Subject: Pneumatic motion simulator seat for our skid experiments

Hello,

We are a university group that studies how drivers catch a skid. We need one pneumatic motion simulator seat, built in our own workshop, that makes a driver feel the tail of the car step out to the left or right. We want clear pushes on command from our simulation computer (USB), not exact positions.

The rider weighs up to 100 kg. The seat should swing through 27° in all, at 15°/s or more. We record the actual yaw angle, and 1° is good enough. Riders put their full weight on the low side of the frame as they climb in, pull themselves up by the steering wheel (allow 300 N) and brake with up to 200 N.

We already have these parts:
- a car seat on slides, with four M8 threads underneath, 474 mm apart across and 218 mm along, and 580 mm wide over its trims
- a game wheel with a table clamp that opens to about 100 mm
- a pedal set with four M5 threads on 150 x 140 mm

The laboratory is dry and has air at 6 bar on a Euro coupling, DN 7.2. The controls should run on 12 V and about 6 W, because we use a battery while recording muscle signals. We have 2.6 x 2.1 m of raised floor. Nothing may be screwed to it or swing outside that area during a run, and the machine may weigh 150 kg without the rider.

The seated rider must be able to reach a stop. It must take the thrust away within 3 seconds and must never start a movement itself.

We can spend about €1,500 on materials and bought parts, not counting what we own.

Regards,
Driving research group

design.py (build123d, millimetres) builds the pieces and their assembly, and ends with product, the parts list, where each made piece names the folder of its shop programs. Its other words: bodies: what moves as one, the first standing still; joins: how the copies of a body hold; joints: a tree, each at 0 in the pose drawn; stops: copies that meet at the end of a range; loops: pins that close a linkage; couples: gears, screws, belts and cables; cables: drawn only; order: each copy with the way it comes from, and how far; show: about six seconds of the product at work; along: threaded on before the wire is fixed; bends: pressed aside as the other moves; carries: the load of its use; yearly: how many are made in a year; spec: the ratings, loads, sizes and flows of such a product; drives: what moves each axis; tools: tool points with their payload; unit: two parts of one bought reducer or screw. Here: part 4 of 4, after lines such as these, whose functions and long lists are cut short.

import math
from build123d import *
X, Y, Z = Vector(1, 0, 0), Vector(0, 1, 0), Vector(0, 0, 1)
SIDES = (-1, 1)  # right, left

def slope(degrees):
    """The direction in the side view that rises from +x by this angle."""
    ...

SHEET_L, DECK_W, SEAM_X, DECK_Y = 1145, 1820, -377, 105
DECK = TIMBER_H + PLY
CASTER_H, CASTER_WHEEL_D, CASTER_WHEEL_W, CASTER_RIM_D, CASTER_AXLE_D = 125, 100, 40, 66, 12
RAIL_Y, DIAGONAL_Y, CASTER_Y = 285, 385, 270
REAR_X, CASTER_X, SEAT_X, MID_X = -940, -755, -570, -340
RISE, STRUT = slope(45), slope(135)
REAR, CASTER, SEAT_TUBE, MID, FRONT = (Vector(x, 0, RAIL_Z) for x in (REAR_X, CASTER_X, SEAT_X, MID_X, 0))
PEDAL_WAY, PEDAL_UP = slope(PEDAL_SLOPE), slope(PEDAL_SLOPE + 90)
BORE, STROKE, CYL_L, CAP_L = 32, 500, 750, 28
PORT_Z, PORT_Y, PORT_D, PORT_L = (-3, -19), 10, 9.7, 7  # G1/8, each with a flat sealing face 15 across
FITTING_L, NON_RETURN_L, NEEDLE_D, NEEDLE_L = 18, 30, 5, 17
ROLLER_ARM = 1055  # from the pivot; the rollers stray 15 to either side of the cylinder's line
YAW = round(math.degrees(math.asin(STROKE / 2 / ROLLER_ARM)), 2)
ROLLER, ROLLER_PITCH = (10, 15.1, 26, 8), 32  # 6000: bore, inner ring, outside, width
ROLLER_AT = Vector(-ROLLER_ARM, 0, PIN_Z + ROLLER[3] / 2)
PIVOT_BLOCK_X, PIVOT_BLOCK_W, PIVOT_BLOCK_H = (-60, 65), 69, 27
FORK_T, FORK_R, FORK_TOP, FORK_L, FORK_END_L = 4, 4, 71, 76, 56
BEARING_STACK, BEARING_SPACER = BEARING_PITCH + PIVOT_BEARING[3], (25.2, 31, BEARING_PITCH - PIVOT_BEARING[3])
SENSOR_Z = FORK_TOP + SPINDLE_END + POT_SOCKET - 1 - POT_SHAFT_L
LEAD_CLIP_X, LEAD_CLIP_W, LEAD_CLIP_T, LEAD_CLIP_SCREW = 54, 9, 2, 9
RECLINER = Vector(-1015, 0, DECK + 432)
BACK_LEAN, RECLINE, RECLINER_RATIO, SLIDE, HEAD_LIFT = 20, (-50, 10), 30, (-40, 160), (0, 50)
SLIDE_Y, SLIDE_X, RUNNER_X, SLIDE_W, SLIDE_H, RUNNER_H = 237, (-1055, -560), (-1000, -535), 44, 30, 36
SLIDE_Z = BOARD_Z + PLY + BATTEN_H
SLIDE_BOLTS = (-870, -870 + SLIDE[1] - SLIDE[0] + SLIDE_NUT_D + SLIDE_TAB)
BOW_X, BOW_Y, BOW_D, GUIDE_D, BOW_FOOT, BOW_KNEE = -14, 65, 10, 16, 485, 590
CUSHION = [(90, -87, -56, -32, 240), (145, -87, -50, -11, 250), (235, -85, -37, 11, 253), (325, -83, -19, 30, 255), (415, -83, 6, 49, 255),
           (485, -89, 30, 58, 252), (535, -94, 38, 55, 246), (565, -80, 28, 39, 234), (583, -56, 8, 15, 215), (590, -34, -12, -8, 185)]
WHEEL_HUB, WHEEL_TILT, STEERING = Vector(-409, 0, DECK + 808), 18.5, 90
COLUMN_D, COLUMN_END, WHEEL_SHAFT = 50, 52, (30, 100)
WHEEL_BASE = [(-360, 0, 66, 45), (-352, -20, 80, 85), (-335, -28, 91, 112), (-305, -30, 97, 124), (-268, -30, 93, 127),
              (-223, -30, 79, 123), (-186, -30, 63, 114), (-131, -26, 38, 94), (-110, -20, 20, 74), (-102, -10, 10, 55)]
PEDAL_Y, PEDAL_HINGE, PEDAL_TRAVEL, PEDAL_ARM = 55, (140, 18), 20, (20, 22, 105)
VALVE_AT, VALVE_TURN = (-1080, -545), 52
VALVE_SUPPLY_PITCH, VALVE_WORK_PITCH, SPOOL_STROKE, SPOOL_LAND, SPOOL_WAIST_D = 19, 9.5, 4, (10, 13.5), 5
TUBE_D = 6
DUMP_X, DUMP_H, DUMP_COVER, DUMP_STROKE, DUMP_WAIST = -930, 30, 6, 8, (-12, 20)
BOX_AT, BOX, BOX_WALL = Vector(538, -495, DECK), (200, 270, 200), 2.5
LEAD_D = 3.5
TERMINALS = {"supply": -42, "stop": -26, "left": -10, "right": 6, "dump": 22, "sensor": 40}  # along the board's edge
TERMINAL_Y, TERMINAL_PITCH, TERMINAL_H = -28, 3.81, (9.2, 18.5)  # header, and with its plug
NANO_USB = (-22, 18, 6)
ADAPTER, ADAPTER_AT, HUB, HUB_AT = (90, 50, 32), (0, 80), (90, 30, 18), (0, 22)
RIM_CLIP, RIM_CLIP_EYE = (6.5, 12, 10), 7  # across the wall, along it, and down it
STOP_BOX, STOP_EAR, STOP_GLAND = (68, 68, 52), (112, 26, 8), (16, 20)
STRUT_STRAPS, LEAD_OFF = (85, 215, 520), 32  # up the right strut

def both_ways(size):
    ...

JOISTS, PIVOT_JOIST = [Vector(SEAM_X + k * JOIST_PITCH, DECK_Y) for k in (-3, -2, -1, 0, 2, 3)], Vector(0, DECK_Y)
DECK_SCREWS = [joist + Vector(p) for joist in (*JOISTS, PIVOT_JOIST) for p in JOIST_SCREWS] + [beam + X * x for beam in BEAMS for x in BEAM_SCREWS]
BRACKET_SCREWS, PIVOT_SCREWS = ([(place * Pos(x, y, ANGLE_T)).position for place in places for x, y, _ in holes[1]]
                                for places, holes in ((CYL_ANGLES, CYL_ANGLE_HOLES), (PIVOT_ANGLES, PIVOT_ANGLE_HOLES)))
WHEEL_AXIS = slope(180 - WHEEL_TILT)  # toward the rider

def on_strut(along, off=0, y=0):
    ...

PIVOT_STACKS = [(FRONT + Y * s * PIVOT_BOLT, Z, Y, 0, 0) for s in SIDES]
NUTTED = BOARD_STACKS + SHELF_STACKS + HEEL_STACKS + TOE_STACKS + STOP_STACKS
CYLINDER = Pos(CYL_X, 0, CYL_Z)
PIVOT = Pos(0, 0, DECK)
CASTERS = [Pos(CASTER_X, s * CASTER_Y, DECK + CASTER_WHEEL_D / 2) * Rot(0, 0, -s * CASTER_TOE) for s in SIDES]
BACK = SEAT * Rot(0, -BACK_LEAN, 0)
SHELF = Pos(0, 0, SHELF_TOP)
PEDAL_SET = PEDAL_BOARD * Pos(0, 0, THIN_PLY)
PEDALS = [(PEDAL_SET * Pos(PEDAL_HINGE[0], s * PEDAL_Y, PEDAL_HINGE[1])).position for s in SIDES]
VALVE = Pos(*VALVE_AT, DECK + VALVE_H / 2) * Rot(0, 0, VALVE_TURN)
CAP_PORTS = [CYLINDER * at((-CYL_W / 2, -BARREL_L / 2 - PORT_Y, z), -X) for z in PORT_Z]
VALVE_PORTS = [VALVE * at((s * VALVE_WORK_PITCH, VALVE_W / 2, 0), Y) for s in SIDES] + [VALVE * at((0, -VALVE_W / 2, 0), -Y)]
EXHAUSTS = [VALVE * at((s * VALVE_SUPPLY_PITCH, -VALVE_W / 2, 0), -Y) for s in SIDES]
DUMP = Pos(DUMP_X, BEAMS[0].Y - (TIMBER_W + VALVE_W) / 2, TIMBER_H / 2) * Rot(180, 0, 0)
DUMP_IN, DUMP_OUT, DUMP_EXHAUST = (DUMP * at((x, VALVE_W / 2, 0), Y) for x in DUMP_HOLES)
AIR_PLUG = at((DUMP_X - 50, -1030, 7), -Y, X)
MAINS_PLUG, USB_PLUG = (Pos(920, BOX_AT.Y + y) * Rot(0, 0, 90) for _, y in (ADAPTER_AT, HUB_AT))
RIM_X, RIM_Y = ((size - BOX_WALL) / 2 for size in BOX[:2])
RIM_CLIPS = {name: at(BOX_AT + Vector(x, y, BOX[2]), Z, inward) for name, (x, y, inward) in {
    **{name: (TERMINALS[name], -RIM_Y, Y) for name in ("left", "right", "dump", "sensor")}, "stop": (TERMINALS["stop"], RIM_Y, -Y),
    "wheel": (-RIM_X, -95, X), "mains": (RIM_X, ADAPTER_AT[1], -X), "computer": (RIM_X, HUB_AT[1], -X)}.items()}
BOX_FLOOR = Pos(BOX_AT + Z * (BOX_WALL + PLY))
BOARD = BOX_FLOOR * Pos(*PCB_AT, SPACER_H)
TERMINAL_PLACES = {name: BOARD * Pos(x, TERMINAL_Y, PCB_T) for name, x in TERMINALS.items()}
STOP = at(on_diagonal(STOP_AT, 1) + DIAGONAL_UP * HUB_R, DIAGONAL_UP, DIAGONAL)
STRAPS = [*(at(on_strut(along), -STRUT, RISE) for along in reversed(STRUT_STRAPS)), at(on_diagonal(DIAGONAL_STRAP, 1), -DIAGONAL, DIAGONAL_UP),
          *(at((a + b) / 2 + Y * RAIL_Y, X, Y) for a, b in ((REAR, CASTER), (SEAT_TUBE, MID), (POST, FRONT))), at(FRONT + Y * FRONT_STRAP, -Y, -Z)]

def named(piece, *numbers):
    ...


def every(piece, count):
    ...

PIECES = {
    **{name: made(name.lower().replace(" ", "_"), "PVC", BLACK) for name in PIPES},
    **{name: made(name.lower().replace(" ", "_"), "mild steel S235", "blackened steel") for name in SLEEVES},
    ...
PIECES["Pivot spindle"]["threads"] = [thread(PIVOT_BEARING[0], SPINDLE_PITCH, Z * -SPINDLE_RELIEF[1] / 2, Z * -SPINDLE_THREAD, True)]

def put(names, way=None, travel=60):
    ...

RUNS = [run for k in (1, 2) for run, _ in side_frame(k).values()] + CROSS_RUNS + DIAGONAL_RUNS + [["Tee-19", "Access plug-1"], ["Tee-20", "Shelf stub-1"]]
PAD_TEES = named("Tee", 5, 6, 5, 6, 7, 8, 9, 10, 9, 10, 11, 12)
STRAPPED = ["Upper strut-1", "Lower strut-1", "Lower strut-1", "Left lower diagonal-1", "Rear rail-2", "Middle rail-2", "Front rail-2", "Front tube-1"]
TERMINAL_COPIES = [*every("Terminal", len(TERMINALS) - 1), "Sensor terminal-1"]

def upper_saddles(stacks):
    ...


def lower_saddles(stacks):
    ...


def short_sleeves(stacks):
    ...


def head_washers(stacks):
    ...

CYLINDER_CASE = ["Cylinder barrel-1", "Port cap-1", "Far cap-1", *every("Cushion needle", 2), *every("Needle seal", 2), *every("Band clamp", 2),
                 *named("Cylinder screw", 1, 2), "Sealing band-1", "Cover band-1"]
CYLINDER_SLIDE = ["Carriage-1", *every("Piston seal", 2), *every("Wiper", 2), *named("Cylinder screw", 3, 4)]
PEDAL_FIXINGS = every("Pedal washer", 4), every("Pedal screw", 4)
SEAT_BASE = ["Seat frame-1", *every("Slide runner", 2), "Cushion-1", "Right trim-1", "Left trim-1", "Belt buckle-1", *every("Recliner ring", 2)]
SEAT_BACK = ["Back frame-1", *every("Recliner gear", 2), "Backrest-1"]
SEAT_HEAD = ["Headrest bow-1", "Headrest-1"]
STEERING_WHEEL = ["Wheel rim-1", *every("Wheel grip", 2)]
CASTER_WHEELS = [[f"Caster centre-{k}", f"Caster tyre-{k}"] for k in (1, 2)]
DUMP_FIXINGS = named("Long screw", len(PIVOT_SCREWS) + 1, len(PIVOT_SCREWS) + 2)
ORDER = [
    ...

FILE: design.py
    {"group": "drive", "steps": [
        put(CYLINDER_CASE + CYLINDER_SLIDE), put(every("Exhaust orifice", 2), -X, 20), put(named("Push-in fitting", 1, 2), -X, 20),
        put("Carriage block-1", Z, 30), put("Carriage pin-1", X, 70),
        *(step for k, s in enumerate(SIDES) for step in (put(f"Cylinder bracket-{k + 1}", Y * s, 20), put(named("Cap screw", *range(4 * k + 1, 4 * k + 5)), Y * s, 20)))]},
    {"group": "valve", "steps": [
        put(["Valve body-1", "Valve spool-1", *every("Valve solenoid", 2)]), put(named("Push-in fitting", 3, 4), Y.rotate(Axis.Z, VALVE_TURN), 20),
        put(["Push-in fitting-5", *every("Silencer", 2)], -Y.rotate(Axis.Z, VALVE_TURN), 20)]},
    {"group": "controls", "steps": [
        put("Box plate-1"), put(every("Board spacer", 4), Z, 20), put("Driver board-1", Z, 20), put(TERMINAL_COPIES, Z, 20), put(every("Board screw", 4), Z, 30),
        put(["Power adapter-1", *every("Cord guard", 2)], Z, 40), put("USB hub-1", Z, 40)]},
    {"group": "platform", "steps": [
        put("Rear deck-1"), put("Front deck-1", X), put([*every("Joist", len(JOISTS)), "Pivot joist-1"], -Z), put(every("Beam", 2), -Z),
        put(every("Deck screw", len(DECK_SCREWS)), -Z, 70)]},
    {"group": "block", "steps": [
        put("Pivot block-1"), put(every("Block sleeve", 2), Y, 80), put("Sensor pin-1", Z, 30), put("Lead clip-1", Z, 20), put("Sensor screw-1", Z, 30)]},
    put("@platform"), put(every("Pivot bracket", 2), Z), put(every("Long screw", len(PIVOT_SCREWS)), Z, 100), put("@block", Z), put("@pivot", Z, 100),
    put(named("Long bolt", 10, 11), -Y, 110), put(named("Nut", len(NUTTED) + 1, len(NUTTED) + 2), Y, 30),
    put("@drive", Z), put(every("Bracket screw", len(BRACKET_SCREWS)), Z, 100),
    put("Pivot cradle-1", Z), put(lower_saddles(PIVOT_STACKS), Z), put("@cockpit", Z, 190),
    *(put(names, Z, 100) for names in (upper_saddles(PIVOT_STACKS), short_sleeves(PIVOT_STACKS), head_washers(PIVOT_STACKS), every("Flange bolt", 2))),
    {"put": ["Pedal base-1", "Throttle pedal-1", "Brake pedal-1"], "path": [list(PEDAL_UP * 90), list(PEDAL_WAY * 500)]},
    *(put(names, -PEDAL_UP, 30) for names in PEDAL_FIXINGS),
    put(["Dump body-1", "Dump spool-1", "Dump solenoid-1"], -Y), put(DUMP_FIXINGS, -Y),
    put("Exhaust orifice-3", -Y, 20), put(["Push-in fitting-6", "Non-return fitting-1", "Silencer-3"], -Y, 20),
    put("@valve", Z), put("Air plug-1", Z), put("Control box-1", Z), put("@controls", Z, 220), put(every("Rim clip", len(RIM_CLIPS)), Z, 30),
    put(["Mains plug-1", "USB plug-1"], Z),
]


def steps_copies(group):
    """All copies that a group of the order holds."""
    steps = next(step["steps"] for step in ORDER if step.get("group") == group)
    return [name for step in steps for item in step["put"] for name in (steps_copies(item[1:]) if item[0] == "@" else [item])]


BODIES = {
    "carriage": CYLINDER_SLIDE + ["Carriage block-1", "Carriage pin-1"], "spool": ["Valve spool-1"], "dump spool": ["Dump spool-1"],
    "roller": ["Roller outer ring-1"], "upper roller": ["Roller outer ring-2"], "right wheel": CASTER_WHEELS[0], "left wheel": CASTER_WHEELS[1],
    "seat": SEAT_BASE + ["Wave washer-1"], "backrest": SEAT_BACK, "headrest": SEAT_HEAD, "knob": ["Recliner shaft-1", "Recline knob-1", "Recliner clip-1"],
    "steering wheel": STEERING_WHEEL, "throttle": ["Throttle pedal-1"], "brake": ["Brake pedal-1"],
}
PIVOT_ROTOR = ["Pivot spindle-1", *every("Pivot inner ring", 2), "Bearing spacer-1", "Lock nut-1", "Sensor shaft-1", "Set screw-1", "Pivot cradle-1",
               *lower_saddles(PIVOT_STACKS), *upper_saddles(PIVOT_STACKS), *short_sleeves(PIVOT_STACKS), *head_washers(PIVOT_STACKS), *every("Flange bolt", 2)]
COCKPIT = [name for name in steps_copies("cockpit") if name not in sum(BODIES.values(), [])] + PIVOT_ROTOR + sum(PEDAL_FIXINGS, ["Pedal base-1"])


def joint(name, kind, on, moves, point, axis, limits=None, **more):
    return {"name": name, "type": kind, "on": on, "moves": moves, "at": list(point), "axis": list(axis), **({"range": list(limits)} if limits else {}), **more}


def stops(name, limits, *between):
    return [{"joint": name, "at": limit, "between": list(pair)} for limit, pair in zip(limits, between * 2)]


def swing(travel, seconds, **controls):
    """The carriage moves to travel; the casters roll with the tail."""
    roll = -math.degrees(math.asin(travel / ROLLER_ARM)) * math.hypot(CASTER_X, CASTER_Y) / (CASTER_WHEEL_D / 2)
    return {"move": {"carriage": travel, "right caster": round(roll), "left caster": round(roll), **controls}, "seconds": seconds}


def cable(d, finish, *runs):
    return {"d": d, "finish": finish, "through": [step for run in runs for step in run]}


def station(body, place, point=(0, 0, 0), way=Z):
    """A point of a cable and its heading, both given in a place's own frame."""
    start = (place * Pos(point)).position
    return [[body, list(start), list(((place * Pos(Vector(point) + Vector(way))).position - start).normalized())]]


def free(point, way, body="base"):
    return station(body, Pos(), point, way)


def lying(height, *plan):
    """A cable that lies at this height, through points seen from above."""
    points = [Vector(x, y, height) for x, y in plan]
    return [step for k, p in enumerate(points) for step in free(p, points[min(k + 1, len(points) - 1)] - points[max(k - 1, 0)])]


def strapped(places, side=0, way=1):
    return [step for place in places[::way] for step in station("cockpit", place, (LEAD_OFF, side, 0), Z * way)]


def over_rim(name):
    """Up the box's wall, and inward through this lead's clip."""
    return station("base", RIM_CLIPS[name], (-26, 0, -70)) + [step for s in SIDES for step in station("base", RIM_CLIPS[name], (s * 5, 0, RIM_CLIP_EYE), X)]


def into_case(case, size, s):
    """Down into the box and into the end s of a case."""
    return (station("base", case, (s * (size[0] / 2 + 36), 0, size[2] / 2 + 40), -Z)
            + [step for reach in (13, 0) for step in station("base", case, (s * (size[0] / 2 + reach), 0, size[2] / 2), X * -s)])


def into_terminal(name):
    return station("base", TERMINAL_PLACES[name], Z * (TERMINAL_H[1] + 40), -Z) + station("base", TERMINAL_PLACES[name], Z * TERMINAL_H[1], -Z)


def from_the_floor(name, lane):
    """Along the foot of the platform, back up onto it and into the box.."""
    x = BOX_AT.X + TERMINALS[name]
    return (lying(LEAD_D / 2, (x - 260, lane), (x - 140, lane - 20)) + free((x - 30, lane - 10, 40), (1, 0.6, 1)) + free((x, DECK_EDGE + 10, DECK + 20), Y)
            + free((x, DECK_EDGE + 90, DECK + 10), Y) + over_rim(name) + into_terminal(name))


def coil_lead(s, name):
    shift, lane = 3 * s, DECK_EDGE - 20 + 3 * s
    return cable(LEAD_D, "#cfc8a8 plastic", station("base", VALVE, (s * 60, 32, 0), X * -s), station("base", VALVE, (s * 36, 29, 19), (-0.2 * s, -0.4, 1)),
                 station("base", VALVE, (-42 if s < 0 else 10, 6, 34), (-0.6 if s < 0 else -3, -1, 0)), station("base", VALVE, (-82, -26 - shift, 16), (-1, -0.7, -0.5)),
                 lying(DECK + LEAD_D / 2, (-1118 + shift, -720), (-1105 + shift, DECK_EDGE + 10)), free((-1085 + shift, lane - 15, DECK / 2), (0.6, -0.3, -1)),
                 lying(LEAD_D / 2, (-1000, lane), (-400, lane)), from_the_floor(name, lane))


def air_loop(k, x, y, height):
    return cable(TUBE_D, TUBE_BLUE, station("base", CAP_PORTS[k], TUBE_END), free((x, y, DECK + height), (0, -1, -0.2)), station("base", VALVE_PORTS[k], TUBE_END, -Z))


def passage(start, end, name, opened, shut):
    """An air way between two ports, from just behind their fittings, and the places of the spool that open and shut it."""
    start, end = (list((port * Pos(0, 0, -PORT_L - 1)).position) for port in (start, end))
    return {"of": "air", "bar": 6, "in": start, "out": end, "bore": 2.5, "open": {name: opened}, "shut": {name: shut}}


def cord(plug, tail, name, case, size):
    """From a plug on the floor, over the platform's end and the box's rim to its case.."""
    return cable(LEAD_D, LEAD_BLACK, station("base", plug, tail, Y), free((SEAM_X + SHEET_L, plug.position.Y, DECK + 12), (-1, 0, 0.2)),
                 free((BOX_AT.X + RIM_X + 70, plug.position.Y, DECK + 12), -X), over_rim(name), into_case(case, size, 1))


LEAD_BLACK, TUBE_BLUE, TUBE_END = "black rubber", "#12a5d8 plastic", Z * (FITTING_L - 6)
DECK_EDGE = DECK_Y - DECK_W / 2
HUB_PLACE, ADAPTER_PLACE = BOX_FLOOR * Pos(*HUB_AT), BOX_FLOOR * Pos(*ADAPTER_AT)

WHEEL_TAIL = WHEEL_BASE[-1][0]
CABLES = [
    # Air: valve to cylinder, dump valve to valve, and supply to dump valve
    air_loop(0, -1152, -448, 17), air_loop(1, -1146, -446, 9),
    cable(TUBE_D, TUBE_BLUE, station("base", VALVE_PORTS[2], TUBE_END), lying(DECK + 16, (-975, -644), (-899, -716), (-817, -815)),
          free((-805, -905, 58), (-0.3, -1, -0.4)), free((-875, -950, 32), (-1, 0, -0.2)), station("base", DUMP_OUT, TUBE_END, -Z)),
    cable(TUBE_D, TUBE_BLUE, station("base", DUMP_IN, Z * (NON_RETURN_L - 6)), station("base", AIR_PLUG, Z * -6)),
    # Coils
    coil_lead(-1, "left"), coil_lead(1, "right"),
    cable(LEAD_D, LEAD_BLACK, station("base", DUMP, (60, 32, 0), -X), station("base", DUMP, (30, 55, 12), (0, 1, 0.4)),
          lying(LEAD_D / 2, (DUMP_X + 65, DECK_EDGE - 88), (DUMP_X + 200, DECK_EDGE - 60), (-400, DECK_EDGE - 32)), from_the_floor("dump", DECK_EDGE - 32)),
    # Potentiometer
    cable(LEAD_D, LEAD_BLACK, station("base", PIVOT, (23, 0, SENSOR_Z - 3.5), X),
          *(station("base", PIVOT, (LEAD_CLIP_X + x, 0, PIVOT_BLOCK_H + LEAD_D / 2 + 1), X) for x in both_ways(LEAD_CLIP_W)), free((96, -40, DECK + 16), (0.2, -1, -0.3)),
          lying(DECK + LEAD_D / 2, (70, -150), (118, -235), (90, -340), (70, -437), (-30, -545), (22, -645), (4, DECK_EDGE + 10)),
          free((2, DECK_EDGE - 36, DECK / 2), (0, -0.5, -1)), lying(LEAD_D / 2, (20, -915), (130, -935)), from_the_floor("sensor", DECK_EDGE - 40)),
    # Wheel to hub
    cable(LEAD_D, LEAD_BLACK, station("cockpit", SHELF, (WHEEL_TAIL, -30, 5), X), station("cockpit", SHELF, (WHEEL_TAIL + 45, -100, -25), (0, -1, -0.3)),
          free(on_strut(560, 45, 35), (-0.3, -1, -0.2), "cockpit"), strapped(STRAPS[:3], 2.5), free(on_strut(12, 22, -45), (0.6, -0.3, -1), "cockpit"),
          lying(DECK + LEAD_D / 2, (305, -420), (312, -490), (367, -545)), over_rim("wheel"),
          station("base", HUB_PLACE, (-30, 0, HUB[2] + 50), -Z), station("base", HUB_PLACE, (-30, 0, HUB[2]), -Z)),
    # Pedals to wheel
    cable(LEAD_D, LEAD_BLACK, station("cockpit", PEDAL_SET, (150, -103, 12), -Y), free(on_strut(45, 52, 60), -Y + STRUT * 0.2, "cockpit"), strapped(STRAPS[:3], -2.5, -1),
          free(on_strut(553, 43, 40), (0.3, 1, 0.2), "cockpit"), station("cockpit", SHELF, (WHEEL_TAIL + 52, -80, -30), (0, 1, 0.3)),
          station("cockpit", SHELF, (WHEEL_TAIL, -10, 5), -X)),
    # Stop button
    cable(LEAD_D, LEAD_BLACK, *(station("cockpit", STOP, (0, -STOP_BOX[1] / 2 - reach, STOP_GLAND[1]), -Y) for reach in (10, STOP_GLAND[0] + 2)),
          station("cockpit", STOP, (-35, -STOP_BOX[1] / 2 - 36, 16), (-1, 0.15, -0.1)), strapped(STRAPS[3:4]),
          free(REAR + Vector(48, RAIL_Y + 58, 48), (0, -0.6, -1), "cockpit"), strapped(STRAPS[4:7]), free(FRONT + Vector(-15, RAIL_Y + 12, -44), (0.6, -1, -0.3), "cockpit"),
          strapped(STRAPS[7:]), free(FRONT + Vector(60, 90, -70), (1, -0.4, -0.6), "cockpit"), lying(DECK + LEAD_D / 2, (200, 110), (420, 40), (500, -120), (520, -270)),
          over_rim("stop"), free(BOX_AT + Vector(TERMINALS["stop"], 0, 165), (0, -1, -0.4)), into_terminal("stop")),
    # Adapter to board, and controller to hub
    cable(LEAD_D, LEAD_BLACK, *(station("base", ADAPTER_PLACE, (-ADAPTER[0] / 2 - reach, 0, ADAPTER[2] / 2), -X) for reach in (0, 13)),
          station("base", BOX_FLOOR, (-85, 40, 45), (0, -1, 0.6)),
          station("base", BOX_FLOOR, (-60, -55, 100), (0.5, -1, 0)), into_terminal("supply")),
    cable(LEAD_D, LEAD_BLACK, station("base", BOARD, NANO_USB, -X), station("base", BOX_FLOOR, (-68, -20, 28), (0, 1, 0.3)), station("base", HUB_PLACE, (-HUB[0] / 2, 0, 9), X)),
    # Mains cord, and the hub's lead to the computer
    cord(MAINS_PLUG, (0, 50, 7), "mains", ADAPTER_PLACE, ADAPTER), cord(USB_PLUG, (0, 34, 4), "computer", HUB_PLACE, HUB),
]

product = {
    "name": "Pneumatic motion simulator seat",
    "yearly": 1,
    "pieces": PIECES,
    "bodies": {"base": ["Front deck-1"], "cockpit": COCKPIT, **BODIES},
    "joins": [
        *([a, b, "glue"] for run in RUNS for a, b in zip(run, run[1:])),  # solvent cement
        *([pad, tee, "glue"] for pad, tee in zip(every("Floor pad", len(PAD_TEES)), PAD_TEES)),
        *([strap, pipe, "tie"] for strap, pipe in zip(every("Strap", len(STRAPS)), STRAPPED)),  # wrapped, and closed by hook and loop
        *([f"Pivot outer ring-{k}", "Bearing housing-1", "press"] for k in (1, 2)),
        ["Front liner-1", "Front tube-1", "glue"], ["Sensor pin-1", "Pivot block-1", "glue"],  # epoxy
        ["Carriage pin-1", "Carriage block-1", "press"], ["Recliner clip-1", "Recliner shaft-1", "snap"],
        *([clip, "Control box-1", "clamp"] for clip in every("Rim clip", len(RIM_CLIPS))),
        *([name, "Driver board-1", "solder"] for name in TERMINAL_COPIES),  # only the header is soldered; its plug pulls off
        ["Valve body-1", "Rear deck-1", "rests"], ["Control box-1", "Front deck-1", "rests"], ["Box plate-1", "Control box-1", "rests"],
        ["Power adapter-1", "Box plate-1", "glue"], ["USB hub-1", "Box plate-1", "glue"],  # double-sided foam tape
    ],
    "joints": [
        joint("yaw", "hinge", "base", "cockpit", Z * (DECK + FORK_TOP + BEARING_STACK / 2), Z, (-YAW, YAW)),
        joint("carriage", "slide", "base", "carriage", CYLINDER.position, Y, both_ways(STROKE)),
        # Pilot air shifts the spool and two springs centre it
        joint("spool", "slide", "base", "spool", VALVE.position, VALVE.x_axis.direction, (-SPOOL_STROKE, SPOOL_STROKE), holds_by="load"),
        # Pilot air opens the dump valve and a spring brings it back
        joint("dump", "slide", "base", "dump spool", DUMP.position, -X, (0, DUMP_STROKE), holds_by="load"),
        *(joint(name, "hinge", "cockpit", name, ROLLER_AT + Z * z, Z) for name, z in (("roller", 0), ("upper roller", ROLLER_PITCH))),
        *(joint(f"{side} caster", "hinge", "cockpit", f"{side} wheel", place.position, place.x_axis.direction) for side, place in zip(("right", "left"), CASTERS)),
        joint("seat slide", "slide", "cockpit", "seat", (SLIDE_BOLTS[0], SLIDE_Y, SLIDE_Z + SLIDE_H / 2), X, SLIDE, holds_by=["Slide runner-1", "Slide rail-1"]),
        joint("headrest", "slide", "backrest", "headrest", (BACK * Pos(BOW_X, BOW_Y, BOW_FOOT)).position, slope(90 + BACK_LEAN), HEAD_LIFT,
              comes_out=True, holds_by=["Headrest bow-1", "Back frame-1"]),
        # The recliner's self-locking gears hold the backrest; the friction spring only keeps the knob from creeping
        joint("recline", "hinge", "seat", "backrest", RECLINER, Y, RECLINE, holds_by=["Wave washer-1", "Recliner shaft-1"]),
        joint("knob", "hinge", "seat", "knob", RECLINER, Y),
        joint("steering", "hinge", "cockpit", "steering wheel", WHEEL_HUB - WHEEL_AXIS * COLUMN_END, -WHEEL_AXIS, (-STEERING, STEERING), holds_by="hand"),
        *(joint(name, "hinge", "cockpit", name, point, Y, (0, PEDAL_TRAVEL), holds_by="hand") for name, point in zip(("throttle", "brake"), PEDALS)),
    ],
    "loops": [{"between": ["carriage", "roller"], "type": "slot", "at": list(ROLLER_AT), "axis": list(Z), "along": list(X)}],
    "couples": [{"follows": "knob", "drive": "recline", "ratio": RECLINER_RATIO, "between": ["Recliner shaft-1", "Recliner gear-1"], "unit": True}],
    "stops": [*stops("carriage", both_ways(STROKE), ("Carriage-1", "Port cap-1"), ("Carriage-1", "Far cap-1")),
              *stops("spool", (-SPOOL_STROKE, SPOOL_STROKE), ("Valve spool-1", "Valve solenoid-1"), ("Valve spool-1", "Valve solenoid-2")),
              *stops("dump", (0, DUMP_STROKE), ("Dump spool-1", "Dump solenoid-1"), ("Dump spool-1", "Dump body-1")),
              *stops("seat slide", SLIDE, ("Slide runner-1", "Slide rail-1")), *stops("recline", RECLINE, ("Recliner gear-1", "Recliner ring-1")),
              *stops("steering", (-STEERING, STEERING), ("Wheel rim-1", "Wheel base-1")),
              *stops("throttle", (0, PEDAL_TRAVEL), ("Throttle pedal-1", "Pedal base-1")), *stops("brake", (0, PEDAL_TRAVEL), ("Brake pedal-1", "Pedal base-1"))],
    "bends": [["Sealing band-1", "Carriage-1"], ["Cover band-1", "Carriage-1"]],
    # 6 bar on a 32 mm piston give 483 N, of which the seals take a tenth. At rest the valve keeps both chambers charged, so their forces cancel
    # and every stroke starts against a full chamber. With a 100 kg rider the orifices let it peak at 510 mm/s and settle just under 350.
    # The controller releases the valve 80 short of either end, and the carriage stops within 55; the end cushions are there if it fails to.
    "drives": [{"joint": "carriage", "by": ["Cylinder barrel-1", "Carriage-1"], "rated": 430, "peak": 430, "speed": 350, "brake": False}],
    "tools": [{"on": "Cushion-1", "at": list(RECLINER + Vector(CUSHION[2][0], 0, CUSHION[2][2])), "payload_kg": 100}],
    "carries": [{"on": ["Cushion-1"], "newtons": 1000}],
    # Air, 6 bar from the compressor's regulator and shut-off, which are outside the product: quick plug, non-return fitting, dump valve, valve, two blue tubes, orifices, cylinder.
    # Mains reaches only the sealed, double-insulated adapter, which has its own fuse.
    # 12 V, 2 A from the adapter, fused at 1 A on the driver board: through diode D7 the controller (0.05 A) and, through the stop button, three coils (0.21 A each).
    # 5 V, 0.5 A from the controller: the pivot's potentiometer (0.5 mA). 5 V, 0.5 A from the computer, through the hub: wheel and pedals.
    # Left and right coil: transistors Q1 and Q2, terminals J3 and J4, a pale lead each. Potentiometer: input A0, terminal J6, the lead from the pivot.
    # Dump coil: transistor Q3, terminal J5, a black lead. The controller turns it on when a game starts, and waits for the soft start to fill both chambers.
    # Stop button: opens all coils' 12 V at terminal J2 and is sensed at input D2; its lead runs along the left rail. The dump valve then shuts
    # the supply and vents both chambers through its orifice, also past a stuck spool; so does a loss of the 12 V, as D7 keeps the USB's 5 V off the coils.
    "cables": CABLES,
    "order": ORDER,
    "show": [swing(200, 1, steering=70, throttle=PEDAL_TRAVEL), swing(-200, 1.8, steering=-70), swing(120, 1.5, steering=45, throttle=0, brake=PEDAL_TRAVEL),
             swing(0, 0.7, steering=0, brake=0), {"move": {"seat slide": 80, "recline": -12}, "seconds": 0.7}, {"move": {"seat slide": 0, "recline": 0}, "seconds": 0.7}],
    "spec": {"grams": 44000 + 76000,
             "volts": 12, "watts": 6,  # behind the adapter
             "work": [{"drive": "carriage", "by": "fluid", "out": "yaw", "travel": 2 * YAW, "newtons": 400000, "rated": 430}],
             "loads": [{"joint": "carriage", "newtons": 483}],
             "flows": [*(passage(VALVE_PORTS[2], port, "spool", 0, -s * SPOOL_STROKE) for s, port in zip(SIDES, VALVE_PORTS)),
                       *(passage(port, exhaust, "spool", -s * SPOOL_STROKE, 0) for s, port, exhaust in zip(SIDES, VALVE_PORTS, EXHAUSTS)),
                       passage(DUMP_IN, DUMP_OUT, "dump", DUMP_STROKE, 0), passage(DUMP_OUT, DUMP_EXHAUST, "dump", 0, DUMP_STROKE)]},
}
